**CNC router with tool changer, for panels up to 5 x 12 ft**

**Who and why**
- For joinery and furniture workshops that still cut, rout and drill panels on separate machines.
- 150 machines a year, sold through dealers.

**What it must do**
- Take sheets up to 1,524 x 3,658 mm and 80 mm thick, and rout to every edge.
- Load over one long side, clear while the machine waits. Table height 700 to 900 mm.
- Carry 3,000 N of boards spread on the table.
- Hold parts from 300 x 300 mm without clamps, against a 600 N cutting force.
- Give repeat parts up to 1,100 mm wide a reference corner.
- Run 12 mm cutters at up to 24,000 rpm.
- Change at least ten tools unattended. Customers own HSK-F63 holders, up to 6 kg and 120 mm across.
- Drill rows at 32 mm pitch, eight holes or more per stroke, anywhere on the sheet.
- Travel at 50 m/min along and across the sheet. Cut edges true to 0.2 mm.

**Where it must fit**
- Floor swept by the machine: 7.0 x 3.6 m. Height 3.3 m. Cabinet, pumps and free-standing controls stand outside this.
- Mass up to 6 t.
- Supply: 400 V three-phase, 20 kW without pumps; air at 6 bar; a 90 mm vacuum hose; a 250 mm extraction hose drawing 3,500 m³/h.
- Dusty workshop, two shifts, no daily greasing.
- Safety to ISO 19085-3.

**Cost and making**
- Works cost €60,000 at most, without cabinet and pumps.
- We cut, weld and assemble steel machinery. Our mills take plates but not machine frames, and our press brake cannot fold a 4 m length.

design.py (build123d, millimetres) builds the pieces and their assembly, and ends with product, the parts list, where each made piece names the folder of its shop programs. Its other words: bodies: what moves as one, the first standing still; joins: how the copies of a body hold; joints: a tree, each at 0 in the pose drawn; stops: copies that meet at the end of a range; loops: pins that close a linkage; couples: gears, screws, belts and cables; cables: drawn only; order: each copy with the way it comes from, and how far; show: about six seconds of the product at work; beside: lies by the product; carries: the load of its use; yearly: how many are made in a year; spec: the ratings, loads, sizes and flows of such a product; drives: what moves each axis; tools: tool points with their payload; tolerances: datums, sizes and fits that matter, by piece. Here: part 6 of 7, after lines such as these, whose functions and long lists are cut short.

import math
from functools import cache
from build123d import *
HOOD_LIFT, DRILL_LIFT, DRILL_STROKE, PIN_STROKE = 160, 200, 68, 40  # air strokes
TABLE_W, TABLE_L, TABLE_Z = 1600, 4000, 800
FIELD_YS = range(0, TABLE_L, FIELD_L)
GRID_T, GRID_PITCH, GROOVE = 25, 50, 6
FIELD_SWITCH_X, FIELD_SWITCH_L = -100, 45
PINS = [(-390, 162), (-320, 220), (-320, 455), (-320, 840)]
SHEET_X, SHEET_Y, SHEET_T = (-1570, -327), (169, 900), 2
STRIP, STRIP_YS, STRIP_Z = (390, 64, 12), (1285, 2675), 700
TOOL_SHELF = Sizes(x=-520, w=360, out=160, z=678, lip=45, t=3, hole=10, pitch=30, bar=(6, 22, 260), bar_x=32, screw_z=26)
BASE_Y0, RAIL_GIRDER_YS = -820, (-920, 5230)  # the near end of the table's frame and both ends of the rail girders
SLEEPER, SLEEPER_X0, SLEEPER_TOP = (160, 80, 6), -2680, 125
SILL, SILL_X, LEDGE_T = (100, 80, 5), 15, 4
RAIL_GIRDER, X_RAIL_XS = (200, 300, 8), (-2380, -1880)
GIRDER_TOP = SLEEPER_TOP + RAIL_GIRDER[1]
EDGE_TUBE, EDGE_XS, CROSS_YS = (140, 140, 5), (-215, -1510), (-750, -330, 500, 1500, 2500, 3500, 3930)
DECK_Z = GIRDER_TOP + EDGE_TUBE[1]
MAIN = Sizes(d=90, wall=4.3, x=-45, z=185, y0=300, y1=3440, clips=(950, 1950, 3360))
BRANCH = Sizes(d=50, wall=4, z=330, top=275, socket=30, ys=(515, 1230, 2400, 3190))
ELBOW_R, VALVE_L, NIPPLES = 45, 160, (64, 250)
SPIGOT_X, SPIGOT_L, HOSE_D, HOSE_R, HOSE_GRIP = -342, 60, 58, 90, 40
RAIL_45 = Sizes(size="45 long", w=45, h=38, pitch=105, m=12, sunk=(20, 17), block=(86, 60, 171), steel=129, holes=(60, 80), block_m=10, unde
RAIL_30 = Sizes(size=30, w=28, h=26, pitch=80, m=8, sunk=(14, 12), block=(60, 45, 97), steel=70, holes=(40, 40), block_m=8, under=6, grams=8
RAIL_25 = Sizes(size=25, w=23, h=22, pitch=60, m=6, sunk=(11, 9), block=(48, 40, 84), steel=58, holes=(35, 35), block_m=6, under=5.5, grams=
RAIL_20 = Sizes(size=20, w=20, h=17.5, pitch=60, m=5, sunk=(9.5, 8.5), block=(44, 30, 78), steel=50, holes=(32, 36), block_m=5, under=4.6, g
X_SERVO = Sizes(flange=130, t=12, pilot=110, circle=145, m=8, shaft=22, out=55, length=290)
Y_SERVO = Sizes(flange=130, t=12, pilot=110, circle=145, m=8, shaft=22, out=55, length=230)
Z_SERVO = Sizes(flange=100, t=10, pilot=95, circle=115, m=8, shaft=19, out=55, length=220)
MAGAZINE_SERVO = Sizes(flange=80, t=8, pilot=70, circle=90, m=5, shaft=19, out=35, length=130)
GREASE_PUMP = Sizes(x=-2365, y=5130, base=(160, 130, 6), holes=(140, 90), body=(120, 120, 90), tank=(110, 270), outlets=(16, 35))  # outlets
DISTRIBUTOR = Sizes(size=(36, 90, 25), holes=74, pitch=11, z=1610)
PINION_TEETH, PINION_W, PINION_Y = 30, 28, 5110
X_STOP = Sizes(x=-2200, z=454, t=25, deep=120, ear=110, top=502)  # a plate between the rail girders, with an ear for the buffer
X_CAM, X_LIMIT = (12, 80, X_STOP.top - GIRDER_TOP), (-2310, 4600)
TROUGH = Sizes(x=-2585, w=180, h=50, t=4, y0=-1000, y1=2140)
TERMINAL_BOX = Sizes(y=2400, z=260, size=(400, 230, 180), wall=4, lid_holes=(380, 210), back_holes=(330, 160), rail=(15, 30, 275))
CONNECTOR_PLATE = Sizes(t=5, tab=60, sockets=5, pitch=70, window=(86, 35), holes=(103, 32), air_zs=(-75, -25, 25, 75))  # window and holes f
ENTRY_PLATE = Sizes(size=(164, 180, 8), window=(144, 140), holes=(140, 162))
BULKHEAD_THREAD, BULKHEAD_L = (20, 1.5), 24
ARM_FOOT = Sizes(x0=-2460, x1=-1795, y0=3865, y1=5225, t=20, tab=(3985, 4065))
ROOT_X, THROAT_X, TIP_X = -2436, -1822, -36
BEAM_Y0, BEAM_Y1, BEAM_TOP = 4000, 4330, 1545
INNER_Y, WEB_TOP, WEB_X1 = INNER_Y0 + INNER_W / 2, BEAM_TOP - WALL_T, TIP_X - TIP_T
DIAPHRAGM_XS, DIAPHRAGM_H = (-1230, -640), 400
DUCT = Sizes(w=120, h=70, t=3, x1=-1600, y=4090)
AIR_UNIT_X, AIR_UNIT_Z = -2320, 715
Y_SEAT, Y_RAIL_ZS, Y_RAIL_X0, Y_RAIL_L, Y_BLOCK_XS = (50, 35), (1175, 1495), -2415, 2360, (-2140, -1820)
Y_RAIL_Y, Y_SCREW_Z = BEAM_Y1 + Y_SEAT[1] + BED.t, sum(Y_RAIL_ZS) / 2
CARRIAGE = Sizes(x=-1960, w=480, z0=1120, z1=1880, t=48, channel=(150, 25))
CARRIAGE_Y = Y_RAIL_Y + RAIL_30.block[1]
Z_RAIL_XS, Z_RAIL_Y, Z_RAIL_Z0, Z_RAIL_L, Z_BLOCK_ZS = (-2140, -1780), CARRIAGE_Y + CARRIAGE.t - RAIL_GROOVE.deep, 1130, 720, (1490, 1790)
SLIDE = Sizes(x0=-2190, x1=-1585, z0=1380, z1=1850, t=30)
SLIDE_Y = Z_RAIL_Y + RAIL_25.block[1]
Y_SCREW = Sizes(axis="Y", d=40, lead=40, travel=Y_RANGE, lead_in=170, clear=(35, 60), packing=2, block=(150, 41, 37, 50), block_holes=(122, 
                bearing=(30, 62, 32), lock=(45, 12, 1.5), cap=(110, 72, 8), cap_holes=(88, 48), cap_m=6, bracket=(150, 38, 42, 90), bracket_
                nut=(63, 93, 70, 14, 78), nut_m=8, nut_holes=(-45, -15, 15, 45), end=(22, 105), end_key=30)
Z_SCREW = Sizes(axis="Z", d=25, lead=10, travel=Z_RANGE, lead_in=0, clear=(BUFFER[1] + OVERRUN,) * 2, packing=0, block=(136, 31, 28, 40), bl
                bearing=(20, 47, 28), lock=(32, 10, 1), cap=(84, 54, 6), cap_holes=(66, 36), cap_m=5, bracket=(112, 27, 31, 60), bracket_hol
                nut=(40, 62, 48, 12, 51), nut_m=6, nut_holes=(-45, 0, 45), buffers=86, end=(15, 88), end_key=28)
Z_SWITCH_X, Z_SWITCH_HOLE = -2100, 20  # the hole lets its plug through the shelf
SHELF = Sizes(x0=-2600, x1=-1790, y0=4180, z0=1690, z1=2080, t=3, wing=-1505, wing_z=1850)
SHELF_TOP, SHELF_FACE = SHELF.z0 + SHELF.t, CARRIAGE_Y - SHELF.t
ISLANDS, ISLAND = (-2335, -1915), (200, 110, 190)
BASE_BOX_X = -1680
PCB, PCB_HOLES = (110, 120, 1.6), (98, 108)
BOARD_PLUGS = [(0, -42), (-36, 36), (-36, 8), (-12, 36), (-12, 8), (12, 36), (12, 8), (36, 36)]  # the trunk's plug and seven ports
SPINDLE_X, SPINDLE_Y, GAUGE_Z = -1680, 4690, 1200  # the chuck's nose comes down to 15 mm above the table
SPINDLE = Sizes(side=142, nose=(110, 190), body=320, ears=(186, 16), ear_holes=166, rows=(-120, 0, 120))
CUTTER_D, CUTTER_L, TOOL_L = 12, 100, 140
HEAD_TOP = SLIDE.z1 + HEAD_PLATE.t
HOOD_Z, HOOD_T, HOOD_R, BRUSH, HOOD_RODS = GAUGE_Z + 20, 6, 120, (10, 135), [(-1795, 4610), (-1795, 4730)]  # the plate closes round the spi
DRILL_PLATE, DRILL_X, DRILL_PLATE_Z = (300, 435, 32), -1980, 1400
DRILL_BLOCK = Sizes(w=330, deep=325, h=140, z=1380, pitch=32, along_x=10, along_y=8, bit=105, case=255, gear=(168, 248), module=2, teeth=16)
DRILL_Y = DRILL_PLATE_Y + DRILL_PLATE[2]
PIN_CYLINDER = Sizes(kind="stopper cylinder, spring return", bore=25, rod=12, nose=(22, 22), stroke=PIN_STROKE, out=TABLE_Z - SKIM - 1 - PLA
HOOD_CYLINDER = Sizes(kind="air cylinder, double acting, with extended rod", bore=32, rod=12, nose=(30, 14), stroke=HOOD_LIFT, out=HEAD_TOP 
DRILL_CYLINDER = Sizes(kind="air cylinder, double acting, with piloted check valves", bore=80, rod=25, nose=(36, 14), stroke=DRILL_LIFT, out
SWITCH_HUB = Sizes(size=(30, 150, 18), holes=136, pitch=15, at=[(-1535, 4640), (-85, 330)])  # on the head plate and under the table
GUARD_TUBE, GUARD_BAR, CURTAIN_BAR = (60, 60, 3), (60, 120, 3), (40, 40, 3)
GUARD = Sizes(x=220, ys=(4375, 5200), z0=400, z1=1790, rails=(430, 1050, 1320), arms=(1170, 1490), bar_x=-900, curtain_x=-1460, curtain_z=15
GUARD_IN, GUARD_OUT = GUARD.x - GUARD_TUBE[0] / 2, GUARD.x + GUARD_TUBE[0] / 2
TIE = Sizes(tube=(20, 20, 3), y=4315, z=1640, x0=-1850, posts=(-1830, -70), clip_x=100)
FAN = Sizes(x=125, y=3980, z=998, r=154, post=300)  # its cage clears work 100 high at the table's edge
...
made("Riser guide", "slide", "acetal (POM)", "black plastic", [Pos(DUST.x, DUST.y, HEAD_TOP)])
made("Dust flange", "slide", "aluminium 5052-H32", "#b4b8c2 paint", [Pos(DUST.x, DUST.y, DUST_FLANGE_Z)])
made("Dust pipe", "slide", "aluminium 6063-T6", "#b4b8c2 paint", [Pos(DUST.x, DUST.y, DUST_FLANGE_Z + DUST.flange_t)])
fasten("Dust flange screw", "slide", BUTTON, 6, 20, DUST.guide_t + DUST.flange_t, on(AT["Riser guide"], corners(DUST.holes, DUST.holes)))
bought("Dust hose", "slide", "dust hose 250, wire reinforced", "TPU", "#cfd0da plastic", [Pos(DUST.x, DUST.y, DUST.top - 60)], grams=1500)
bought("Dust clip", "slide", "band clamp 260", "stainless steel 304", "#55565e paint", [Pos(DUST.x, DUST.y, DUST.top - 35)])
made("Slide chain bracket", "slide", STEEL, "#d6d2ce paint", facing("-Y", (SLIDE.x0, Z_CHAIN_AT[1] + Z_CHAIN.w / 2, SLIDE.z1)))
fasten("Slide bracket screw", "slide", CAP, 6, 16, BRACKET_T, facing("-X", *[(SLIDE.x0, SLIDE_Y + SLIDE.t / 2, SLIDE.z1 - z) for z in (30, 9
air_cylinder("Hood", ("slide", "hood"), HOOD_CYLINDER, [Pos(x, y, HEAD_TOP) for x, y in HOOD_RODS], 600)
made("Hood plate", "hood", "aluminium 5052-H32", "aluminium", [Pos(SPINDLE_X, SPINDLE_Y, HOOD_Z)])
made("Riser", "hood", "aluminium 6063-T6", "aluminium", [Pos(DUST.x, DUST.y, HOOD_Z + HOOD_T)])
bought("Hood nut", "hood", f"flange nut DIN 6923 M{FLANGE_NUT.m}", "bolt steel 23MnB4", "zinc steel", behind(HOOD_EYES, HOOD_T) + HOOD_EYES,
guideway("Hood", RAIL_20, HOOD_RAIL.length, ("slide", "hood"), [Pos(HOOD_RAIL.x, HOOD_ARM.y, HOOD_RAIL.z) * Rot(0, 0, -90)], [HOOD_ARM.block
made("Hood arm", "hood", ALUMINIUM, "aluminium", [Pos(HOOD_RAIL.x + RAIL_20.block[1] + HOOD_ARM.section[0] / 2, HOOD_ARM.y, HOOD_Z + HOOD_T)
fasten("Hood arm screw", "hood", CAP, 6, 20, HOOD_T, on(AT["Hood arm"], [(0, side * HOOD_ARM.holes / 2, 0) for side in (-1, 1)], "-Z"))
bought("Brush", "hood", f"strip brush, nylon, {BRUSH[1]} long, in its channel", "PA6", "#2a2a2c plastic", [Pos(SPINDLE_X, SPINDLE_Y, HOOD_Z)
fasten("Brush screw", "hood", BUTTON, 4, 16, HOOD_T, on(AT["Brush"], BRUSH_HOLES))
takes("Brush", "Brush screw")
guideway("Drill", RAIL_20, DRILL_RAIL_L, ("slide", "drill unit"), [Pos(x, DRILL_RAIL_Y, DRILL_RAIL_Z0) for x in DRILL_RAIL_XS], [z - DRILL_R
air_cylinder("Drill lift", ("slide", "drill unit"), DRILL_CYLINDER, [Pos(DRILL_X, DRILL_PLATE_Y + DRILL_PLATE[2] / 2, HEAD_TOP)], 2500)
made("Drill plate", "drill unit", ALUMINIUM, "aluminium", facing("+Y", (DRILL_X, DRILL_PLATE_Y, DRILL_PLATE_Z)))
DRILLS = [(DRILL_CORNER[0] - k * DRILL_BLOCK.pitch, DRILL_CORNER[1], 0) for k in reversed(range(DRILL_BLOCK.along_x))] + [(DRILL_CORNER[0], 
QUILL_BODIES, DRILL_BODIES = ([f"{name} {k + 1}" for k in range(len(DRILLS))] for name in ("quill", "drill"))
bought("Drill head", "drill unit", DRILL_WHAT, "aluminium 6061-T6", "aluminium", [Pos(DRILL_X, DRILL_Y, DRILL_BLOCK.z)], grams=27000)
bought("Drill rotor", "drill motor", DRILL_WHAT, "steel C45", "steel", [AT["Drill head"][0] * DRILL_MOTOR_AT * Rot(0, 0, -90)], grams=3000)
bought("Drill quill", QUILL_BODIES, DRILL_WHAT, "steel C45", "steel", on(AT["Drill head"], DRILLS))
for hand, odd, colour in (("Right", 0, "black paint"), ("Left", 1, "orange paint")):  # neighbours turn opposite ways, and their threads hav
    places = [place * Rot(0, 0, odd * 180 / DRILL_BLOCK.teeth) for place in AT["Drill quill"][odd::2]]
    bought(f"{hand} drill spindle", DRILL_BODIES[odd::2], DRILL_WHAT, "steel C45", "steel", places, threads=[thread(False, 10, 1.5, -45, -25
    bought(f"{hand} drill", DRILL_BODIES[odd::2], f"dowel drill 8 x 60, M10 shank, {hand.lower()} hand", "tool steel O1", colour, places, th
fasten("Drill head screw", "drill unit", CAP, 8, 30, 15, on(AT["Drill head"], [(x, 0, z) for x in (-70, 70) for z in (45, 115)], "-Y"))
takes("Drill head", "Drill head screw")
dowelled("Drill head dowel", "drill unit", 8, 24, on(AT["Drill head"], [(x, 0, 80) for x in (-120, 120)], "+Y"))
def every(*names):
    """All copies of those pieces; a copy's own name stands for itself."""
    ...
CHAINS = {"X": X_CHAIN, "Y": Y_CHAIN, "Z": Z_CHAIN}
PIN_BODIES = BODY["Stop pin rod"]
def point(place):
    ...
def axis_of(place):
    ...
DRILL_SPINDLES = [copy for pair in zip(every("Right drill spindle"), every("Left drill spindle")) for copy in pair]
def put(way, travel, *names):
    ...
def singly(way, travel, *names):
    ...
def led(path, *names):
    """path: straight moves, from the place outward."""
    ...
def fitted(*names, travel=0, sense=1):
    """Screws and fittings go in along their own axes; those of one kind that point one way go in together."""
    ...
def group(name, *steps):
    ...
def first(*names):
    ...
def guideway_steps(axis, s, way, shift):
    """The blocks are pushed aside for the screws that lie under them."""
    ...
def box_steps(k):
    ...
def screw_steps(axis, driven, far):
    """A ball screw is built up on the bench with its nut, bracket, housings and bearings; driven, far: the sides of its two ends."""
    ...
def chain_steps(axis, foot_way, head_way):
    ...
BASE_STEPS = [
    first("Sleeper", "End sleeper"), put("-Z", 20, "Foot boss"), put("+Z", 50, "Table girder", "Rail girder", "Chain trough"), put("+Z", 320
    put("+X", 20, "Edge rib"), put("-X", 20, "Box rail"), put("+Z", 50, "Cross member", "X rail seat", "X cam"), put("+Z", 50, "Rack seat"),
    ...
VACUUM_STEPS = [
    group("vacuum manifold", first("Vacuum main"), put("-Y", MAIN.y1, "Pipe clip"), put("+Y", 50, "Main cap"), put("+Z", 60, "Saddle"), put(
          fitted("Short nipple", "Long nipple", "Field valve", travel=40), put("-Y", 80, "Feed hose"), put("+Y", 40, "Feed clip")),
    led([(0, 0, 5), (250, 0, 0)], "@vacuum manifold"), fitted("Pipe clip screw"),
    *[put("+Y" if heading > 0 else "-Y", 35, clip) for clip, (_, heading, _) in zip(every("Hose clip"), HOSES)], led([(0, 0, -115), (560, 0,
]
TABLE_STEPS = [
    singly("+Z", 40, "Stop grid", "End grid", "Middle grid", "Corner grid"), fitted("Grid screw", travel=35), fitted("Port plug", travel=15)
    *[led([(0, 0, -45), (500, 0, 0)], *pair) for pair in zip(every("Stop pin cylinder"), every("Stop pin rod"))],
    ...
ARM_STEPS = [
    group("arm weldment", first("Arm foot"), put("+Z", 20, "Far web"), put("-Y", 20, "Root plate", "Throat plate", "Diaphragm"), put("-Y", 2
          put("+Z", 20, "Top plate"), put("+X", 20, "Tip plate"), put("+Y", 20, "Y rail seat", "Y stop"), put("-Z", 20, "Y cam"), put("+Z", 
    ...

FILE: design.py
HEAD_STEPS = [
    group("carriage", first("Carriage plate"), put("-Y", 20, "Y striker", "Grease distributor-1"), fitted("Y striker screw", "Y distributor screw", travel=70), put("+Y", 20, "Z housing dowel")),
    put("+Y", 80, "@carriage"), fitted("Y block screw", "Y nut bracket screw", travel=60),
    guideway_steps("Z", RAIL_25, "+Y", [0, 0, -150]), put("+Z", Z_RAIL_L, "Z rail strip"), put("-Y", 100, "Z switch"), put("+Y", 45, "Switch nut-3"),
    *[group(f"{axis} limit", first(f"{axis} limit switch"), fitted(f"Limit nut-{k + 2}", travel=40), fitted(f"Limit bracket-{k}", f"Limit nut-{k}", travel=80)) for k, axis in enumerate("YZ", 1)],
    put("-Z", 30, "@Y limit"), put("-X", 50, "@Z limit"), fitted("Limit bracket screw"),
    screw_steps("Z", "+Z", "-Z"), put("+Y", 100, "@Z screw unit"), fitted("Z housing screw", travel=80), put("+Z", 50, "Z coupling"), fitted("Coupling screw-1"),
    group("shelf", first("Shelf"), fitted("Clinch nut", travel=5)), led([(0, -25, 0), (0, 0, 500)], "@shelf"), fitted("Shelf screw"), put("+Z", 20, "Valve island", "Head regulator"), fitted("Island screw", "Regulator screw"),
    box_steps(1), put("+Z", 250, "@junction box 1"), fitted("Head box screw"), put("-Y", 20, "Y chain bracket"), put("+Y", 20, "Z chain bracket"), fitted("Y bracket screw", "Z bracket screw"),
    put("+Y", 40, "Slide plate"), fitted("Z block screw", "Z nut bracket screw", travel=45), guideway_steps("Drill", RAIL_20, "+Y", [0, 0, -240]), put("+Y", 20, "Grease distributor-2", "Bracket dowel"), fitted("Z distributor screw"),
    put("+Y", 40, "Spindle bracket"), fitted("Bracket screw", travel=115), guideway_steps("Hood", RAIL_20, "+X", [0, 0, 130]),
    group("spindle unit", first("Spindle", "Spindle shaft"), put("-Y", 20, "Spindle dowel")),
    put("+Y", 40, "@spindle unit"), fitted("Spindle screw"), put("-X", 20, "Slide chain bracket"), fitted("Slide bracket screw"),
    group("drill unit", first("Drill head", "Drill rotor", "Drill quill", *DRILL_SPINDLES), put("-Y", 20, "Drill head dowel"), put("-Y", 20, "Drill plate"), fitted("Drill head screw"), put("-Z", 25, "Right drill", "Left drill")),
    put("+Y", 60, "@drill unit"), fitted("Drill block screw", travel=35), put("+Y", 60, "Head plate"), put("+Z", 20, "Switch hub-1"), fitted("Head plate screw", "Head hub screw"),
    put("+Z", 20, "Z motor dowel"), put("+Z", 50, "Z motor plate"), fitted("Z motor plate screw"), put("+Z", 70, "Z servo", "Z servo rotor"), fitted("Z servo screw", "Coupling screw-2"),
    put("+Z", 80, "Drill lift cylinder", "Drill lift rod"), put("+Z", 720, "Hood cylinder", "Hood rod"), put("-Z", 40, "Hood nut-3", "Hood nut-4"), put("+Z", 20, "Riser guide"),
    group("dust stub", first("Dust flange"), put("+Z", 20, "Dust pipe")), put("+Z", 20, "@dust stub"), fitted("Dust flange screw"),
    group("dust hood", first("Hood plate"), put("+Z", 20, "Riser", "Hood arm"), fitted("Hood arm screw"), put("-Z", 20, "Brush"), fitted("Brush screw")),
    put("-Z", 100, "@dust hood"), fitted("Hood block screw"), put("-Z", 20, "Hood nut-1", "Hood nut-2"), group("hose end", first("Dust hose"), put("-Z", 50, "Dust clip")), put("+Z", 70, "@hose end"),
    chain_steps("X", "+Z", "-Z"), chain_steps("Y", "+Z", "-Z"), chain_steps("Z", "+X", "-X"),
]
GUARD_STEPS = [
    group("guard", first("Guard upright"), put("+X", 70, "Guard rail", "Fascia"), put("-X", 20, "Guard arm", "Top bar", "Curtain bar"), put("-X", 20, "Guard flange"), put("+Y", 60, "Drop tube", "Mast"), put("-Y", 20, "Bar post", "Fan post"),
          fitted(*every("Rivet nut")[:-3], travel=15), put("+Z", 25, "Tube plug"), fitted("Work lamp", "Signal tower", travel=20), led([(-10, 0, 0), (0, 0, 50)], "Lamp nut"), put("+X", 20, "Window", "Kick pane", "Tray"),
          fitted("Signal tower screw", "Window screw", "Kick pane screw", "Tray screw"), put("+Z", 45, "Guard stop button"), fitted("Button ring-8", travel=40),
          put("-Z", 20, "Pendant"), fitted("Pendant screw"), singly("-Y", 10, "Far curtain ply", "Far curtain"), fitted("Far curtain screw")),
    put("+X", 300, "@guard"), fitted("Guard screw"), put("+Z", 20, "Fan"), fitted("Fan screw"),
    fitted(*every("Rivet nut")[-3:], travel=15), singly("+Y", 8, "Side curtain ply", "Side curtain", "Beam curtain ply", "Beam curtain"), fitted("Side curtain screw", "Beam curtain screw"), put("-Y", 25, "Cord clip"),
]
LAST_STEPS = [
    put("-Z", 60, "Tool holder-1", "Cutter-1"),
    group("button plate", first("Pedestal top"), fitted("Start button", "Reset button", "Pedestal stop button", travel=45), fitted(*every("Button ring")[4:7], travel=40)),
    group("pedestal", first("Pedestal foot"), put("+Z", 20, "Pedestal tube"), put("+Z", 20, "Pedestal frame"), fitted("Pedestal grommet", travel=12),
          led([[round(45 * value, 3) for value in axis_of(POST_TOP)]], "@button plate"), fitted("Pedestal screw")),
    put("+X", 100, "@pedestal"), put("+Z", 10, "Gasket"), put("+Z", 20, "Work sheet"),
]
ORDER = [step for some in (*BASE_STEPS, *VACUUM_STEPS, *TABLE_STEPS, *ARM_STEPS, *HEAD_STEPS, *GUARD_STEPS, *LAST_STEPS) for step in some]



def chain_pose(c, travel):
    return {body: turn - drawn for body, turn, drawn in zip(c.bodies, chain_turns(c, travel), chain_turns(c)) if body != c.bodies[-3]}


def show(*moves):
    """moves: (seconds, {joint: where it goes}). Each is cut into steps of two chain links at most."""
    now, steps = {}, []
    for seconds, goal in moves:
        start = {name: now.get(name, 0) for name in goal}
        count = max([1, *(math.ceil(abs(goal[name] - start[name]) / (2 * c.pitch)) for name, c in CHAINS.items() if name in goal)])
        for k in range(1, count + 1):
            move = {name: start[name] + (goal[name] - start[name]) * k / count for name in goal}
            for name in CHAINS.keys() & goal.keys():
                move |= chain_pose(CHAINS[name], move[name])
            steps.append({"move": {name: round(value, 3) for name, value in sorted(move.items())}, "seconds": round(seconds / count, 3), "steady": True})
            now |= move
    return steps


def drilling(stroke, turn):
    """The row of drills along the beam."""
    return dict.fromkeys(QUILL_BODIES[:DRILL_BLOCK.along_x], stroke) | {"drill motor": -turn}


CUT_Z, BORE_Z = TABLE_Z + SHEET_T + 1 - GAUGE_Z + TOOL_L, TABLE_Z + SHEET_T + 1 - DRILL_BLOCK.z + DRILL_BLOCK.bit + DRILL_LIFT + DRILL_STROKE
SHOW = show(
    (0.4, {"magazine": 60, **dict.fromkeys(PIN_BODIES, PIN_STROKE)}),
    (2.0, {"X": -4000, "Y": 480, "magazine": 0, **dict.fromkeys(PIN_BODIES, 0)}),
    (0.5, {"Z": CUT_Z, "spindle": 720}),
    (0.6, {"Y": 1120, "spindle": 1440}),
    (0.4, {"X": -4400, "spindle": 2160}),
    (0.6, {"Y": 480, "spindle": 2880}),
    (0.4, {"X": -4000, "spindle": 3600}),
    (0.4, {"Z": -160, "Y": 960, "hood": HOOD_LIFT, "drill unit": -DRILL_LIFT}),
    (0.3, {"Z": BORE_Z, **drilling(-DRILL_STROKE, 360)}),
    (0.4, {"Z": 0, "hood": 0, "drill unit": 0, **drilling(0, 720)}),
    (1.5, {"X": 0, "Y": 0}),
)

BODIES = {"base": []}
for name in PIECES:
    for copy, body in zip(every(name), BODY[name]):
        BODIES.setdefault(body, []).append(copy)

# ================================================================ cables and hoses


def run(body, *way_points, r=45):
    """Along straight lines from corner to corner, with each corner rounded off over r."""
    points = [Vector(*corner) for corner in way_points]
    spots = []
    for k, (a, b) in enumerate(zip(points, points[1:])):
        way, free = (b - a).normalized(), (k == 0) + (k == len(points) - 2)
        cut = min(r, (b - a).length * (0.9 if free else 0.48))
        spots += [(a + way * (cut if k else 0), way), (b - way * (cut if k < len(points) - 2 else 0), way)]
    return [[body, [round(value, 1) for value in at], [round(value, 3) for value in way]] for at, way in spots]


def in_chain(c, lane, layer):
    """Through the fixed end, each link and the moving end; lane: across the chain, layer: toward the inside of its bend."""
    frames = [(c.ends[0], c.start, -c.h / 2 - 12), *[(body, link, c.pitch / 2) for body, link in zip(c.bodies, c.links)], (c.ends[1], c.end, c.h / 2 + 16)]
    return [[body, point(place * Pos(x, layer, lane)), [round(value, 3) for value in place.x_axis.direction]] for body, place, x in frames]


def cable(d, finish, *stretches):
    return {"d": d, "finish": finish, "through": [spot for stretch in stretches for spot in stretch]}


POWER, FEEDBACK, CONTROL, AIR, EARTH, GREASE = "#c8641e rubber", "#2f6a48 rubber", "black rubber", "#30508c rubber", "#a8b83a rubber", "#d8d2bc plastic"
LOW, MID, HIGH = -11, 2, 12  # the layers in the chains: power and air lie low, signals high
SAFETY, SIGNALS, ENCODERS, SERVOS, MOTORS = range(CONNECTOR_PLATE.sockets)
DROP_Y, UNDER_Z, OVER_Z = ENTRY_Y - 38, SLEEPER_TOP - 25, GIRDER_TOP + 20  # past the trough's end, under the girders, over their webs


def from_socket(socket, lane, layer, *onward):
    """From the back of one of the cabinet's sockets out through the entry plate, then on."""
    (back, y, mid), x, z = point(AT["Cabinet socket"][socket] * Pos(0, 0, -22)), TROUGH.x - lane, TERMINAL_BOX.z + 3 * layer
    inside = run("base", (back, y, mid + 2 * layer), (back + 60, y, mid + 2 * layer), (x, ENTRY_Y + 30, z), (x, ENTRY_Y, z))
    return inside + run("base", (x, ENTRY_Y - ENTRY_PLATE.size[2], z), (x, DROP_Y, z), *onward, r=30)


def in_trough(lane, layer):
    return [(TROUGH.x - lane, X_CHAIN_Y + y, X_CHAIN.start.position.Z + layer) for y in (190, 110)]

def on_arm(lane, layer, *onward):
    """Through the X chain and the window in the column, then on."""
    x, top, rise = TROUGH.x - lane, X_CHAIN.end.position.Z - layer, ARM_FOOT.tab[1] + 85 + 2 * layer
    y, z = INNER_Y + 1.6 * lane, ROOT_WINDOW_Z + 2 * layer
    return in_chain(X_CHAIN, lane, layer) + run("arm", (x, ARM_FOOT.tab[1] - 20, top), (x, rise, top), (x, y, z), (ROOT_X + 70, y, z), *onward, r=55)


def to_arm(socket, lane, layer, *onward):
    return from_socket(socket, lane, layer, *in_trough(lane, layer)) + on_arm(lane, layer, *onward)


def up_column(lane, layer):
    """The corners up the column and along the duct."""
    x, y, deck = CABLE_SLOT_X - 60 - 2 * layer, DUCT.y - lane, Y_CHAIN.start.position.Z + layer
    return [(x, y, ROOT_WINDOW_Z + 180), (x, y, deck), (DUCT.x1, y, deck)]


def on_carriage(lane, layer, x, *onward):
    """Through the Y chain, straight on as far as x, then on."""
    y, top = DUCT.y - lane, Y_CHAIN.end.position.Z - layer
    return in_chain(Y_CHAIN, lane, layer) + run("carriage", (Y_BRACKET_X - 5, y, top), (x, y, top), *onward, r=55)


def to_carriage(socket, lanes, layer, x, *onward):
    return to_arm(socket, lanes[0], layer, *up_column(lanes[1], layer)) + on_carriage(lanes[1], layer, x, *onward)


def from_window(x, lane, layer=0):
    """The corners from the shelf's window up to the Z chain."""
    foot, y = Z_CHAIN_AT[0] + layer, Z_CHAIN_AT[1] + lane
    return [(x, CARRIAGE_Y - 60, 1790), (x, y, 1790), (foot, y, 1900), (foot, y, 1950)]


def on_slide(lane, *onward, layer=0):
    x, y = Z_CHAIN.end.position.X - layer, Z_CHAIN_AT[1] + lane
    return in_chain(Z_CHAIN, lane, layer) + run("slide", (x, y, 1990), (x, y, 1850 + lane), *onward, r=55)


def over_head(k, lane, layer, x, *onward):
    """Through the Z chain and over the head plate as far as x."""
    head, y, z, over = Z_CHAIN.end.position.X - layer, Z_CHAIN_AT[1] + lane, HEAD_TOP + 15 + 10 * k, OVER_HEAD_Y
    return in_chain(Z_CHAIN, lane, layer) + run("slide", (head, y, 1990), (head, y, z), (head, over, z), (x, over, z), *onward, r=25)


def into(end, way, length=70):
    """The last two corners of a cable that arrives at end, heading that way."""
    return [tuple(Vector(*end) - Vector(*WAYS[way][0]) * length), tuple(end)]


def at_plug(box, k):
    """The corners from plug k of a junction box's board out through its gland."""
    (px, py), (gx, gy, gz) = BOARD_PLUGS[k], BOX_GLANDS[k]
    return [point(BOXES[box] * Pos(*spot)) for spot in ((px, py, PCB_Z + PCB[2] + 12), (px, py, gz), (gx, gy - (14 if k else 55), gz), (gx, gy + 70, gz))]


def beyond_column(x, z=FAR_WINDOW[1]):
    return [(x, BEAM_Y1 - 90, z), (x, BEAM_Y1 + 70, z)]


def along_beam(k):
    """Through the diaphragms, and up out of the tip."""
    dy, dz, _ = ring(18, 5)[k]
    x, y, z = TIP_HOLE[0] - dz, TIP_HOLE[1] + dy, Y_SCREW_Z + dz
    return [(-2050 + 15 * k, 4230 - 15 * k, 800), (THROAT_X - 150, INNER_Y + dy, z), (DIAPHRAGM_XS[1] + 100, INNER_Y + dy, z), (x, y, z), (x, y, TIE.z + dz)]


def to_upright(k, z):
    """On beside the tie rail to the near upright, and along that as far as z."""
    x, (_, y, over) = GUARD.x + 8 * k - 16, along_beam(k)[-1]
    return [*along_beam(k), (x, y + 15, over), (x, GUARD.ys[0] - GUARD_TUBE[1] / 2 - 15, z)]


def under_base(socket, k, *onward):
    """Out of the entry plate's lowest row, down, and under the rail girders."""
    lane, z = 20 * k, UNDER_Z - 12 * k
    return from_socket(socket, lane, -18, (TROUGH.x - lane, DROP_Y, z), (onward[0][0], DROP_Y, z), *onward)


def from_bulkhead(k):
    """The corners down past the terminal box and under the rail girders."""
    start, x, z = BULKHEAD_BACKS[k], TROUGH.x + 20 * k, UNDER_Z - 40 + 12 * k
    return [start, (x, *start[1:]), (x, start[1], z), (-TABLE_W, start[1], z)]


def from_base_box(k):
    return [*at_plug(1, k)[:-1], (*at_plug(1, k)[-1][:2], OVER_Z)]


def to_front(k, y):
    """Up behind the rear apron, across under the table and along the front edge tube as far as y."""
    bay, x, z = FIELD_YS[2] + 180 + 16 * k, EDGE_XS[0] + 85 + 14 * (k % 4), DECK_Z - 25 - 14 * (k // 4)
    return [(-TABLE_W, bay, OVER_Z), (-TABLE_W, bay, DECK_Z + 50), (x, bay, DECK_Z + 50), (x, bay, z), (x, y, z)]


def to_apron(k, y, z, x=APRON_IN):
    return [*to_front(k, y), (to_front(k, y)[-1][0], y, z), (x, y, z)]


X_SOCKETS, Y_SOCKETS, Z_SOCKETS, MAGAZINE_SOCKETS = (sockets_of(*motor) for motor in (("X", X_SERVO), ("Y", Y_SERVO), ("Z", Z_SERVO), ("Magazine", MAGAZINE_SERVO)))
SPINDLE_BOX = (SPINDLE_Y + SPINDLE.side / 2 + 14, GAUGE_Z + SPINDLE.nose[1] + SPINDLE.body - 10)

DRILL_MOTOR_X, DRILL_MOTOR_Y, _ = point(AT["Drill rotor"][0])
AIR_IN, AIR_OUT = [(AIR_UNIT_X + side * 8, BEAM_Y0, AIR_UNIT_Z + 15) for side in (-1, 1)]
REGULATOR, SHELF_Y = point(AT["Head regulator"][0]), SHELF.y0 + 115
VALVE_TOPS = [(MAIN.x, VALVE_YS[0] - 57, BRANCH.z + 56), (MAIN.x - 25, BRANCH.ys[1], BRANCH.top + 137), (MAIN.x, VALVE_YS[1] - 57, BRANCH.z + 56), (MAIN.x, VALVE_YS[2] + 57, BRANCH.z + 56), (MAIN.x, BRANCH.ys[3], BRANCH.top + 200)]
BUTTON_BACKS = [point(place * Pos(0, 0, -36)) for place in AT["Field button"]]
PIN_FEET = [point(place * Pos(0, 0, cylinder_length(PIN_CYLINDER))) for place in AT["Stop pin cylinder"]]
POST_BACKS = [point(place * Pos(0, 0, -36)) for place in POST_BUTTONS]
BULKHEAD_BACKS = [point(place * Pos(0, 0, -BULKHEAD_L)) for place in AT["Air bulkhead"]]
TAKE_OFFS = [(MAIN.x - 32, BRANCH.ys[1] - ANGLE_OUT + 10, BRANCH.z), (MAIN.x - 34, VALVE_YS[1] - VALVE_L + HOSE_GRIP + 7, BRANCH.z)]
HEAD_PORTS, TABLE_PORTS = ([point(place) for place in on([hub], hub_ports())] for hub in AT["Switch hub"])
HEAD_TRUNK, TABLE_TRUNK = (point(hub * Pos(-SWITCH_HUB.size[0] / 2, 0, SWITCH_HUB.size[2] / 2)) for hub in AT["Switch hub"])
OVER_HEAD_Y = SPINDLE_Y - 20


def past_drills(y, x):
    """Over the drill motor to the spindle's terminal box."""
    return [(Z_CHAIN.end.position.X, y, 1810), (DRILL_X, y, 1810), (x, SPINDLE_BOX[0], 1810), (x, *SPINDLE_BOX)]


def to_drill_unit(lane, y, end):
    """A loop that hangs between the slide and the drill unit."""
    x = Z_CHAIN.end.position.X
    return on_slide(lane, (x, y, 1790), (x, y, end[2] - 70 - DRILL_LIFT / 2)) + run("drill unit", (end[0] - 80, y, end[2] - 70), (end[0] - 80, y, end[2]), end, r=55)


def air_tube(k, lane, layer, x, *ends):
    """From the first valve island to the head."""
    start, y = (ISLANDS[0] - ISLAND[0] / 2, SHELF_Y + 8 * k, SHELF_TOP + 55), Z_CHAIN_AT[1] + lane
    turn, foot = start[0] - 75 + 8 * k, Z_CHAIN_AT[0] + layer
    return cable(6, AIR, run("carriage", start, (turn, *start[1:]), (turn, CARRIAGE_Y - 30, start[2] + 8), (turn, y, start[2] + 8), (foot, y, start[2] + 8), (foot, y, Z_FOOT_Z), r=25), over_head(k, lane, layer, x, *ends))


def plug_of(switch):
    return point(AT[switch][0] * Pos(0, 0, 92))


def switches_of(name, c):
    return [point(place) for place in on(AT[f"{name} cylinder"], switch_spots(c))]


def to_table_hub(k, start, way):
    """From a switch under the table, along below the bearers."""
    (_, y, z), port, x, low = into(start, way, 35)[0], TABLE_PORTS[k], APRON_IN - 30 - 6 * k, DECK_Z - 12
    return cable(4, CONTROL, run("base", *into(start, way, 35)[::-1], (x, y, z), (x, y, low), (x, port[1], low), *into(port, "+Z"), r=20))


def under_shelf(k, x):
    """The corners from port k of the head's board round the shelf's edge and under it."""
    return [*at_plug(0, k), (x, SHELF.y0 - 20, 1920), (x, SHELF.y0 - 20, SHELF.z0 - 18)]


def from_pump(k):
    start = point(AT["Grease pump"][0] * Pos(pump_outlets()[k]))
    return into(start, "+Y", 30)[::-1]


def into_column(k):
    """The corners from outlet k of the grease pump, past the magazine's stand."""
    x, z = FAR_WINDOW[0] - 148 + 8 * k, FAR_WINDOW[1] - 15
    return [*from_pump(k), (x, GREASE_PUMP.y - 160, z), *beyond_column(x, z)[::-1]]


def block_port(axis, s, copy, end):
    """The last two corners of a grease line to one end of a guide block."""
    return [point(AT[f"{axis} block"][copy] * Pos(0, (s.h + s.block[1]) / 2, end * (s.block[2] / 2 + out))) for out in (22, 0)]


def down_drop(k, *start):
    """A grease line over the arm's foot and down through it."""
    stem = point(AT["Pinion greaser"][0] * Pos(0, 0, -PORT_L))
    ends = block_port("X", RAIL_45, k, 1) if k < len(AT["X block"]) else [(*GREASE_DROPS[k], stem[2]), stem]
    return cable(6, GREASE, run("arm", *start, (*GREASE_DROPS[k], start[-1][2]), *ends, r=20))


def outlet(copy, k):
    """The first two corners from outlet k of a grease distributor."""
    (w, _, t), y = DISTRIBUTOR.size, DISTRIBUTOR.pitch * (k - 2.5)
    return [point(AT["Grease distributor"][copy] * Pos(w / 2 + out, y, t / 2)) for out in (0, 18 + 5 * k)]


def down_carriage(k, z, *ends):
    """A grease line down the carriage's back, where nothing on the beam sweeps, as far as z."""
    x, y = Y_BLOCK_XS[0] + RAIL_30.block[2] / 2 + 6 + 5 * k, CARRIAGE_Y - 3
    return cable(4, GREASE, run("carriage", *outlet(0, k), (x, y, BEAM_TOP), (x, y, z), *ends, r=14))


def behind_slide(k, x, z, *ends):
    """A grease line round the slide's edge and across its back at the height z, as far as x."""
    (edge, _, start), y = outlet(1, k)[1], SLIDE_Y - 8
    return cable(4, GREASE, run("slide", *outlet(1, k), (edge, y, start), (SLIDE.x0 + 5 * k, y, z), (x, y, z), *ends, r=14))


def air_ports(name, c, copy, way):
    """The two ports in the side of a cylinder."""
    return [point(AT[name][copy] * Pos(Vector(*WAYS[way][0]) * (c.bore + 9) / 2) * Pos(0, 0, z)) for z in (10, cylinder_length(c) - 10)]


LIFT_PORTS, HOOD_PORTS = air_ports("Drill lift cylinder", DRILL_CYLINDER, 0, "+Y"), air_ports("Hood cylinder", HOOD_CYLINDER, 1, "-X")
SPINDLE_PORTS = [(SPINDLE_X + x, OVER_HEAD_Y, GAUGE_Z + SPINDLE.nose[1] + SPINDLE.body + 126) for x in (-20, 0, 20)]  # release, taper blow and sealing air
LAMP_PORT = point(AT["Work lamp"][0] * Pos(0, -38, 45))
COUPLING_BACKS = [point(place * Pos(0, 0, -PORT_L)) for place in AT["Air coupling"]]
LUG_ENDS = [point(place * Pos(0, -LUG.reach, LUG.h)) for place in EARTH_POINTS]


def jumper(d, finish, body, a, b, way, out=40):
    return cable(d, finish, run(body, *into(a, way, out)[::-1], *into(b, way, out), r=25))


# Supply: the cabinet, which stands by itself, takes 400 V three-phase, 32 A, and holds the main switch, a breaker for each circuit, the drives with their braking resistor, the safety relay and the supplies.
#   Servo socket, a module for each motor and its brake: 400 V for X 8 A (peak 24), Y 4.5 A (14), Z 3.5 A (10), magazine 1.7 A (5); 24 V 0.8 A for each of three brakes, from its drive's safe brake output.
#   Motor socket, a module each: spindle 400 V 20 A on 4 x 4 mm2, drill motor 400 V 4 A on 4 x 1.5 mm2, the spindle's fan and the guard's fan 230 V 0.3 A.
#   Encoder socket, three screened twin modules: the four servos and the spindle, each on a cable of its own to its drive.
#   Signal socket, 24 V 10 A, four modules of 25 poles: the two sensor boards (16 poles and a 2 A fuse each), the two switch hubs (12 each), X, Y and magazine switches, lamps 0.5 A, grease pump 1.3 A.
#   Safety socket, a module each: guard stop button, pedestal, pendant, dump valve with X limit switch.
#   Earth: a core in each power cable, which also earths carriage, slide and drill unit through their motors' screws, and 6 mm2 to a screw each on base and arm.
#   Head board: Z switch, Y and Z limit switches, pressure switch, the two valve islands, drill head switches. Base board: four field valves, the main's vacuum switch, field buttons.
#   Head hub: the spindle's clamp sensors (clamped, released, empty), both ends of hood and drill lift. Table hub: the four fields' vacuum switches, the four stop pins (down).
# Stop: the buttons on guard and pedestal open both channels of the safety relay. So do the mats round the table and the gate in the fence behind it
#   It is a stop of category 1 (SS1): the drives brake under power, X from full speed in 0.16 s and 85 mm. After 0.3 s their torque is cut and the spring brakes of X, Y and Z close.
#   If the mains fail, the brakes alone stop X in 0.15 m. The inverters brake spindle and drills, and the gate stays locked until both stand. The dump valve vents the air; drawbar springs and check valves hold tool and drill unit.
#   A limit switch brings the same braked stop.
# Interlocks: the spindle starts only with its tool clamped, the pins down and vacuum in each field in use; the head enters the magazine only with hood and drill unit up, and lifts off a tool only when it is released. The control never drills while routing.
# Air, 6 bar: bulkhead, air unit, head regulator, valve islands, then a tube each way to drill lift and hood, and three to the spindle. Valves at the cabinet feed the air couplings and raise the stop pins.
#   Each port strip takes its vacuum from the valve of the field beside it.
# Grease: the pump feeds the four X blocks, the pinion and the carriage's distributor; that feeds the Y blocks, the Y nut and the slide's distributor for the Z blocks and the Z nut.
# The tees where a tube goes on, and the ties that hold each cable at both ends of each chain, are left out
CABLES = [
    cable(14, POWER, to_arm(SERVOS, 50, LOW, *beyond_column(-2275, 600), (-2275, PINION_Y, 600), *into(X_SOCKETS[0], "+X", 150))),
    cable(8, FEEDBACK, to_arm(ENCODERS, 60, HIGH, *beyond_column(-2285, 625), (-2285, PINION_Y, 625), *into(X_SOCKETS[1], "+X", 190))),
    cable(10, POWER, to_arm(SERVOS, 35, LOW, *beyond_column(-2160, 630), *into(MAGAZINE_SOCKETS[0], "+Y", 140))),
    cable(8, FEEDBACK, to_arm(ENCODERS, 50, HIGH, *beyond_column(-2120, 600), *into(MAGAZINE_SOCKETS[1], "+Y", 110))),
    cable(12, POWER, to_arm(SERVOS, 21, LOW, *into(Y_SOCKETS[0], "+Z", 380))),
    cable(8, FEEDBACK, to_arm(ENCODERS, 0, HIGH, *into(Y_SOCKETS[1], "+Z", 380))),
    cable(5, CONTROL, to_arm(SIGNALS, 40, HIGH, *beyond_column(X_STOP.x, 650), *into(plug_of("X switch"), "-Z", 55))),
    cable(5, CONTROL, to_arm(SAFETY, 10, MID, *beyond_column(X_LIMIT[0], 650), *into(plug_of("X limit switch"), "-Z", 55))),
    cable(5, CONTROL, to_arm(SIGNALS, 30, HIGH, *beyond_column(MAGAZINE_SWITCH_X, 640), (MAGAZINE_SWITCH_X, SPINDLE_Y, 640), plug_of("Magazine switch"))),
    cable(5, CONTROL, to_arm(SIGNALS, 20, HIGH, (-2180, 4250, 900), (-2180, 4150, Y_SCREW_Z + 110), (plug_of("Y switch")[0], 4150, Y_SCREW_Z + 110), *into(plug_of("Y switch"), "+Y", 26))),
    cable(6, CONTROL, to_arm(SIGNALS, 28, MID, *beyond_column(-2296, 640), (-2296, GREASE_PUMP.y - 220, 640), *into(point(AT["Grease pump"][0] * Pos(35, -GREASE_PUMP.body[1] / 2, 70)), "+Y"))),
    cable(5, CONTROL, to_arm(SAFETY, -10, MID, *into((AIR_UNIT_X, BEAM_Y0, AIR_UNIT_Z + 27), "-Y", 80))),
    cable(12, POWER, to_carriage(SERVOS, (-26, -32), LOW, -2500, (-2452, 4350, 1850), (-2390, 4444, 1830), (-2250, 4444, 1950), *into(Z_SOCKETS[0], "+X", 110))),
    cable(8, FEEDBACK, to_carriage(ENCODERS, (-30, -30), HIGH, -2490, (-2468, 4350, 1865), (-2410, 4432, 1855), (-2270, 4432, 1990), *into(Z_SOCKETS[1], "+X", 110))),
    cable(16, POWER, to_carriage(MOTORS, (-9, 30), LOW, -2585, (-2575, 4270, 1860), *from_window(-2548, -30)), on_slide(-30, *past_drills(4790, SPINDLE_X - 36))),
    cable(8, FEEDBACK, to_carriage(ENCODERS, (-20, 25), HIGH, -2560, (-2550, 4270, 1850), *from_window(-2505, 2)), on_slide(2, *past_drills(4765, SPINDLE_X))),
    cable(7, CONTROL, to_carriage(MOTORS, (-50, 42), MID, -2600, (-2590, 4270, 1880), *from_window(-2535, -30, 12)), on_slide(-30, *past_drills(4775, SPINDLE_X - 16), layer=12)),
    cable(10, POWER, to_carriage(MOTORS, (7, 10), LOW, -2545, (-2535, 4270, 1875), *from_window(-2525, -12)), to_drill_unit(-12, DRILL_MOTOR_Y + 20, (DRILL_MOTOR_X - 55, DRILL_MOTOR_Y + 20, 1785))),
    cable(8, CONTROL, to_carriage(SIGNALS, (-40, 0), HIGH, -2520, (-2520, 4170, 1850), (-2230, 4170, 1850), *at_plug(0, 0)[::-1])),
    cable(8, CONTROL, to_carriage(SIGNALS, (-30, -20), MID, -2530, (-2520, 4270, 1865), *from_window(-2490, -12, -11)), over_head(7, -12, -11, SPINDLE_X + 30, *into(HEAD_TRUNK, "+X", 35))),
    *[cable(4, CONTROL, run("slide", start, (SPINDLE_X + 60, *start[1:]), *into(port, "-Z"), r=20)) for start, port in zip(switches_of("Drill lift", DRILL_CYLINDER) + switches_of("Hood", HOOD_CYLINDER), HEAD_PORTS)],
    *[cable(5, CONTROL, run("slide", *into((SPINDLE_X + 24 + 12 * k, *SPINDLE_BOX), "-Z", 50)[::-1], (SPINDLE_X + 90, SPINDLE_Y + 40, 1770 + 8 * k), *[(SPINDLE_X + 78, SPINDLE_Y - 35 + 8 * k, z) for z in (1800, 1960)], *into(port, "-Z"), r=20))
      for k, port in enumerate(HEAD_PORTS[-2:])],
    cable(12, AIR, run("base", *into(BULKHEAD_BACKS[0], "-X", 50)[::-1], *[(TROUGH.x + 56, y, SLEEPER_TOP + 11) for y in (BULKHEAD_BACKS[0][1] + 90, X_CHAIN_Y + 300)], *in_trough(-56, LOW)), on_arm(-56, LOW, *into(AIR_IN, "-Y", 80))),
    cable(12, AIR, run("arm", *into(AIR_OUT, "-Y", 90)[::-1], *up_column(-10, LOW)), on_carriage(-10, LOW, -2615, *into((REGULATOR[0] - 28, REGULATOR[1], SHELF_TOP + 40), "+X", 85))),
    cable(10, AIR, run("carriage", (REGULATOR[0], REGULATOR[1] + 25, SHELF_TOP + 40), (REGULATOR[0], SHELF_Y, SHELF_TOP + 40), (ISLANDS[0] - ISLAND[0] / 2, SHELF_Y, SHELF_TOP + 40), r=35)),
    cable(10, AIR, run("carriage", (ISLANDS[0] + ISLAND[0] / 2, SHELF_Y - 40, SHELF_TOP + 40), (ISLANDS[1] - ISLAND[0] / 2, SHELF_Y - 40, SHELF_TOP + 40))),
    cable(16, AIR, run("carriage", (ISLANDS[0] - 92, SHELF_Y + ISLAND[1] / 2 - 8, 1770), (ISLANDS[0] - 92, Z_CHAIN_AT[1] + 18, 1770), (Z_CHAIN_AT[0], Z_CHAIN_AT[1] + 18, 1770), (Z_CHAIN_AT[0], Z_CHAIN_AT[1] + 18, 1950), r=55),
          to_drill_unit(18, DRILL_Y + 65, (DRILL_X + DRILLS[0][0] - 21, DRILL_Y + 65, 1500))),
    *[air_tube(k, 34, layer, DRILL_X, *into(LIFT_PORTS[k], "-Y", 52)[1 - k:]) for k, layer in enumerate((11, -11))],
    *[air_tube(2 + k, 2, layer, HOOD_RODS[1][0] - 130, *into(HOOD_PORTS[k], "+X", 55)) for k, layer in enumerate((11, -11))],
    *[air_tube(4 + k, *slot, port[0], port) for k, (slot, port) in enumerate(zip(((-12, 11), (18, 12), (18, -12)), SPINDLE_PORTS))],
    *[cable(6, AIR, run("slide", *ends)) for ends in zip(air_ports("Hood cylinder", HOOD_CYLINDER, 0, "+Y"), air_ports("Hood cylinder", HOOD_CYLINDER, 1, "-Y"))],
    cable(5, CONTROL, run("carriage", *at_plug(0, 1), (-2300, 4385, 1925), (-2440, 4385, 1790), (-2440, Z_CHAIN_AT[1] + 34, 1790), (Z_CHAIN_AT[0], Z_CHAIN_AT[1] + 34, 1800), (Z_CHAIN_AT[0], Z_CHAIN_AT[1] + 34, 1950), r=25),
          to_drill_unit(34, DRILL_Y + 45, (DRILL_X + DRILLS[0][0] - 21, DRILL_Y + 45, 1610))),
    cable(5, CONTROL, run("carriage", *at_plug(0, 2), (-2300, 4215, 1900), (REGULATOR[0] + 60, REGULATOR[1], SHELF_TOP + 84), (REGULATOR[0] + 22, REGULATOR[1], SHELF_TOP + 84), r=25)),
    *[cable(6, CONTROL, run("carriage", *at_plug(0, k), *into((x + side * 92, SHELF_Y, SHELF_TOP + ISLAND[2]), "-Z", 60), r=25)) for k, x, side in ((3, ISLANDS[0], 1), (7, ISLANDS[1], -1))],
    cable(5, CONTROL, run("carriage", *at_plug(0, 5), (Z_SWITCH_X, plug_of("Z switch")[1] - 28, at_plug(0, 5)[-1][2]), *into(plug_of("Z switch"), "+Y", 28), r=25)),
    cable(5, CONTROL, run("carriage", *under_shelf(4, -2140), *[(CARRIAGE_X0 - 15, CARRIAGE_Y + 6, z) for z in (SHELF.z0 - 18, plug_of("Y limit switch")[2] - 30)], *into(plug_of("Y limit switch"), "+Z", 30), r=25)),
    cable(5, CONTROL, run("carriage", *under_shelf(6, -2155), *[(plug_of("Z limit switch")[0] - 30, Z_RAIL_Y, z) for z in (SHELF.z0 - 18, Z_LIMIT[2] + 65)], *into(plug_of("Z limit switch"), "+X", 30), r=25)),
    cable(7, CONTROL, to_arm(SAFETY, 10, HIGH, *to_upright(0, 1250), (GUARD_OUT + 30, 4310, 1130), (GUARD_OUT + 40, 4480, 950), *into(point(AT["Guard stop button"][0] * Pos(0, 0, -36)), "+Z"))),
    cable(7, CONTROL, to_arm(SAFETY, -10, HIGH, *to_upright(1, 1230), (GUARD_OUT + 18, 4320, 1110), (GUARD_OUT + 25, 4480, 880), *into(point(AT["Pendant"][0] * Pos(0, -55, -190)), "+Y", 130))),
    cable(7, CONTROL, to_arm(MOTORS, -42, LOW, *along_beam(3), (TIE.clip_x, TIE.y - 19, TIE.z + 120), *into((FAN.x, FAN.y + 58, FAN.z + 32), "-Z", 200))),
    cable(5, CONTROL, to_arm(SIGNALS, -50, HIGH, *to_upright(2, GUARD.z1 + 32), (GUARD.x, GUARD.ys[1], GUARD.z1 + 10), point(AT["Signal tower"][0] * Pos(22, 0, 25)))),
    cable(5, CONTROL, to_arm(SIGNALS, -60, HIGH, *to_upright(4, GUARD.z1 + 32), (GUARD.x + 8, GUARD.ys[1] - 20, GUARD.z1 + 10), (GUARD.x - 90, GUARD.ys[1] + 75, GUARD.z1 + 10),
                             (GUARD.x - 150, GUARD.ys[1] + 34, CURTAIN_TOP), (LAMP_PORT[0], GUARD.ys[1] + 26, CURTAIN_TOP), *into(LAMP_PORT, "+Z"))),
    cable(8, CONTROL, under_base(SIGNALS, 0, (from_base_box(0)[-1][0], DROP_Y, OVER_Z), *from_base_box(0)[::-1])),
    *[cable(5, CONTROL, run("base", *from_base_box(k + 1), *to_front(k, end[1]), (*end[:2], DECK_Z - 50), end, r=25)) for k, end in enumerate(VALVE_TOPS)],
    *[cable(5, CONTROL, run("base", *from_base_box(k + 1), *to_apron(k, y, z, x), r=25)) for k, (x, y, z) in zip((5, 6), BUTTON_BACKS[::2])],
    *[jumper(4, CONTROL, "base", *BUTTON_BACKS[k:k + 2], "+X") for k in (0, 2)],
    cable(8, CONTROL, under_base(SIGNALS, 1, *to_apron(8, TABLE_TRUNK[1], TABLE_TRUNK[2], TABLE_TRUNK[0]))),
    *[to_table_hub(k, point(place * Pos(0, 0, FIELD_SWITCH_L)), "-Y") for k, place in enumerate(AT["Field switch"])],
    *[to_table_hub(k, start, "-X") for k, start in enumerate(switches_of("Stop pin", PIN_CYLINDER), len(FIELD_YS))],
    *[cable(8, AIR, run("base", *into(start, "+X", 35)[::-1], (start[0] - 35, start[1], DECK_Z - 80), (MAIN.x - 20, y, DECK_Z - 80), (MAIN.x - 20, y, STRIP_Z), (APRON_IN - 4, y, STRIP_Z), r=30)) for start, y in zip(TAKE_OFFS, STRIP_YS)],
    *[cable(8, AIR, run("base", *from_bulkhead(k), *to_apron(8 + k, y, z, x), r=30)) for k, (x, y, z) in enumerate([COUPLING_BACKS[2], COUPLING_BACKS[4]], 1)],
    *[jumper(6, AIR, "base", COUPLING_BACKS[k + a], COUPLING_BACKS[k + b], "+X", out) for k in (0, 4) for a, b, out in ((0, 3, 35), (1, 2, 50), (2, 3, 65))],
    cable(6, EARTH, from_socket(MOTORS, 0, 18, (TROUGH.x, DROP_Y, LUG_ENDS[0][2]), *into(LUG_ENDS[0], "+X"))),
    cable(6, EARTH, run("base", *into(LUG_ENDS[0], "+X", 137)[::-1], (TROUGH.x - 63, TROUGH.y1, LUG_ENDS[0][2]), *in_trough(63, LOW)), in_chain(X_CHAIN, 63, LOW),
          run("arm", *[(TROUGH.x - 63, ARM_FOOT.tab[1] + y, X_CHAIN.end.position.Z - LOW) for y in (-20, 60)], *into(LUG_ENDS[1], "+X", 180))),
    cable(8, AIR, run("base", *from_bulkhead(3), *to_apron(11, PINS[3][1], DECK_Z + 40)[:-1], *into(PIN_FEET[3], "+Z", 55), r=30)),
    cable(8, AIR, run("base", *into(PIN_FEET[3], "+Z", 75)[::-1], (-60, PINS[3][1] - 30, DECK_Z + 20), (-60, 660, DECK_Z - 30), (-60, 470, DECK_Z - 30), (-110, PINS[2][1], DECK_Z + 30), *into(PIN_FEET[2], "+Z", 65), r=30)),
    *[jumper(8, AIR, "base", *PIN_FEET[k:k + 2], "+Z", 50) for k in (0, 1)],
    cable(8, CONTROL, under_base(SAFETY, 2, (BASE_BOX_X, DROP_Y + 80, 5), (SILL_X + 150, DROP_Y + 80, 5), (SILL_X + 150, POST.y - 40, 5), point(POST_AT * Pos(-190, -60, 20)),
                                 *[point(POST_AT * Pos(x, 0, POST.foot[2] + 40)) for x in (-130, 0)], point(POST_AT * Pos(-20, 0, 600)), POST_BACKS[1])),
    *[cable(4, CONTROL, run("base", POST_BACKS[1], point(POST_BUTTONS[1] * Pos(0, 0, -62)), point(POST_BUTTONS[k] * Pos(0, 0, -62)), POST_BACKS[k], r=15)) for k in (0, 2)],
    down_drop(0, *into_column(1)),
    down_drop(1, *from_pump(0), (X_RAIL_XS[0], GREASE_PUMP.y - 140, from_pump(0)[0][2])),
    down_drop(2, *into_column(3)),
    *[down_drop(k, *from_pump(k + 1), (GREASE_PUMP.x + 75, GREASE_DROPS[k][1], from_pump(0)[0][2])) for k in (3, 4)],
    cable(6, GREASE, run("arm", *into_column(2), *up_column(-42, MID)),
          on_carriage(-42, MID, -2500, *[(x, y, SHELF.z0 - 25) for x, y in ((-2500, SHELF.y0 - 30), (-2300, TIE.y + 40))], *into(point(AT["Grease distributor"][0] * Pos(-DISTRIBUTOR.size[0] / 2, 0, 15)), "+X"))),
    down_carriage(0, Y_SCREW_Z + 70, *into(point(AT["Y ball nut"][0] * Pos(Y_SCREW.nut[1] / 2, 0, -Y_SCREW.nut[3] / 2)), "-Z", 22)),
    *[down_carriage(k + 1, Y_RAIL_ZS[k // 2] + 24, *block_port("Y", RAIL_30, k, end)) for k, end in enumerate((1, -1, 1, -1))],
    cable(6, GREASE, run("carriage", *outlet(0, 5), *[(x, outlet(0, 5)[1][1], SHELF.z0 - 10) for x in (outlet(0, 5)[1][0], Z_CHAIN_AT[0] - 12)], *[(Z_CHAIN_AT[0] - 12, Z_CHAIN_AT[1] - 30, z) for z in (SHELF.z0 - 10, Z_FOOT_Z)], r=20),
          on_slide(-30, *into(point(AT["Grease distributor"][1] * Pos(0, DISTRIBUTOR.size[1] / 2, 15)), "-Z", 50), layer=-12)),
    behind_slide(0, CARRIAGE.x - 90, AT["Z ball nut"][0].position.Z - Z_SCREW.nut[3] / 2, point(AT["Z ball nut"][0] * Pos(-24.5, 19, -Z_SCREW.nut[3] / 2))),
    *[behind_slide(k + 1, Z_RAIL_XS[k // 2] - 25, z, *block_port("Z", RAIL_25, k, end)) for k, (z, end) in enumerate(((1554, 1), (1715, -1), (1728, 1), (1735, -1)))],
]

# ================================================================ ratings

OPEN_PORT = next(place for place in on(SECTIONS, [(x, y, GRID_T / 2) for x, y in PORTS]) if covered(place))
VACUUM_FLOW = {"of": "air", "bar": 0.9, "in": point(OPEN_PORT), "out": [MAIN.x, BASE_Y0 + 20, MAIN.z], "bore": 10}


def housing_tolerances(s):
    """The bearing seat, from the foot and the cap's face."""
    (_, foot, top, long), outer = s.block, s.bearing[1]
    return {"general": "ISO 2768-mK", "datums": [[0, -foot, long / 2], [0, top - 2, long]], "features": [{"at": [outer / 2, 0, long - 10], "size": "H7", "position": 0.05, "ra": 1.6}]}


if __name__ == "__main__":
    assembly = Compound(children=[
        *[place * make_sleeper() for place in AT["Sleeper"]],  # Sleeper
        AT["End sleeper"][0] * make_end_sleeper(),  # End sleeper-1
        *[place * make_foot_boss() for place in AT["Foot boss"]],  # Foot boss
        *[place * make_levelling_foot() for place in AT["Levelling foot"]],  # Levelling foot
        *[place * make_nut(20, thin=True) for place in AT["Foot nut"]],  # Foot nut
        AT["Sill"][0] * make_sill(),  # Sill-1
        *[place * make_sill_cap() for place in AT["Sill cap"]],  # Sill cap
        *[place * make_ledge_plate() for place in AT["Ledge plate"]],  # Ledge plate
        *[place * make_table_girder() for place in AT["Table girder"]],  # Table girder
        *[place * make_rail_girder() for place in AT["Rail girder"]],  # Rail girder
        *[place * make_girder_stub() for place in AT["Girder stub"]],  # Girder stub
        *[place * make_girder_cap() for place in AT["Girder cap"]],  # Girder cap
        *[place * make_girder_web("Rail web") for place in AT["Rail web"]],  # Rail web
        *[place * make_girder_web("Middle web") for place in AT["Middle web"]],  # Middle web
        *[place * make_girder_web("Table web") for place in AT["Table web"]],  # Table web
        *[place * make_edge_rib() for place in AT["Edge rib"]],  # Edge rib
        *[place * make_cross_member() for place in AT["Cross member"]],  # Cross member
        *[place * make_edge_tube() for place in AT["Edge tube"]],  # Edge tube
        *[place * make_edge_cap() for place in AT["Edge cap"]],  # Edge cap
        AT["Deck board"][0] * make_deck_board(),  # Deck board-1
        *[place * make_screw("Deck screw") for place in AT["Deck screw"]],  # Deck screw
        AT["Chain trough"][0] * make_chain_trough(),  # Chain trough-1
        AT["End plenum"][0] * make_end_plenum(),  # End plenum-1
        *[place * make_plenum() for place in AT["Plenum"]],  # Plenum
        *[place * make_bearer() for place in AT["Bearer"]],  # Bearer
        AT["End bearer"][0] * make_end_bearer(),  # End bearer-1
        *[place * make_bearer_cap() for place in AT["Bearer cap"]],  # Bearer cap
        *[place * make_spigot() for place in AT["Spigot"]],  # Spigot
        AT["First table plate"][0] * make_first_table_plate(),  # First table plate-1
        *[place * make_table_plate() for place in AT["Table plate"]],  # Table plate
        AT["Stop grid"][0] * make_stop_grid(),  # Stop grid-1
        *[place * make_end_grid() for place in AT["End grid"]],  # End grid
        AT["Corner grid"][0] * make_corner_grid(),  # Corner grid-1
        *[place * make_middle_grid() for place in AT["Middle grid"]],  # Middle grid
        *[place * make_screw("Grid screw") for place in AT["Grid screw"]],  # Grid screw
        *[place * make_port_plug() for place in AT["Port plug"]],  # Port plug
        *[place * make_field_switch() for place in AT["Field switch"]],  # Field switch
        *[place * make_switch_hub() for place in AT["Switch hub"]],  # Switch hub
        *[place * make_screw("Head hub screw") for place in AT["Head hub screw"]],  # Head hub screw
        *[place * make_screw("Table hub screw") for place in AT["Table hub screw"]],  # Table hub screw
        *[place * make_stop_ring() for place in AT["Stop ring"]],  # Stop ring
        *[place * make_cylinder(PIN_CYLINDER) for place in AT["Stop pin cylinder"]],  # Stop pin cylinder
        *[place * make_piston_rod(PIN_CYLINDER) for place in AT["Stop pin rod"]],  # Stop pin rod
        AT["Gasket"][0] * make_gasket(),  # Gasket-1
        AT["Work sheet"][0] * make_work_sheet(),  # Work sheet-1
        AT["Front apron"][0] * make_front_apron(),  # Front apron-1
        AT["Rear apron"][0] * make_rear_apron(),  # Rear apron-1
        AT["Near apron"][0] * make_near_apron(),  # Near apron-1
        AT["Far apron"][0] * make_far_apron(),  # Far apron-1
        *[place * make_screw("Front apron screw") for place in AT["Front apron screw"]],  # Front apron screw
        *[place * make_screw("Rear apron screw") for place in AT["Rear apron screw"]],  # Rear apron screw
        *[place * make_screw("Near apron screw") for place in AT["Near apron screw"]],  # Near apron screw
        *[place * make_screw("Far apron screw") for place in AT["Far apron screw"]],  # Far apron screw
        AT["Tool shelf"][0] * make_tool_shelf(),  # Tool shelf-1
        *[place * make_screw("Tool shelf screw") for place in AT["Tool shelf screw"]],  # Tool shelf screw
        AT["Shelf bar"][0] * make_bar(TOOL_SHELF.bar),  # Shelf bar-1
        AT["Apron corner"][0] * make_apron_corner(),  # Apron corner-1
        *[place * make_screw("Tie screw") for place in AT["Tie screw"]],  # Tie screw
        *[place * make_nut(5) for place in AT["Tie nut"]],  # Tie nut
        *[place * make_air_tag() for place in AT["Air tag"]],  # Air tag
        *[place * make_field_plate() for place in AT["Field plate"]],  # Field plate
        *[place * make_button() for place in AT["Field button"]],  # Field button
        *[place * make_port_strip() for place in AT["Port strip"]],  # Port strip
        *[place * make_screw("Port strip screw") for place in AT["Port strip screw"]],  # Port strip screw
        *[place * make_nut(5) for place in AT["Port strip nut"]],  # Port strip nut
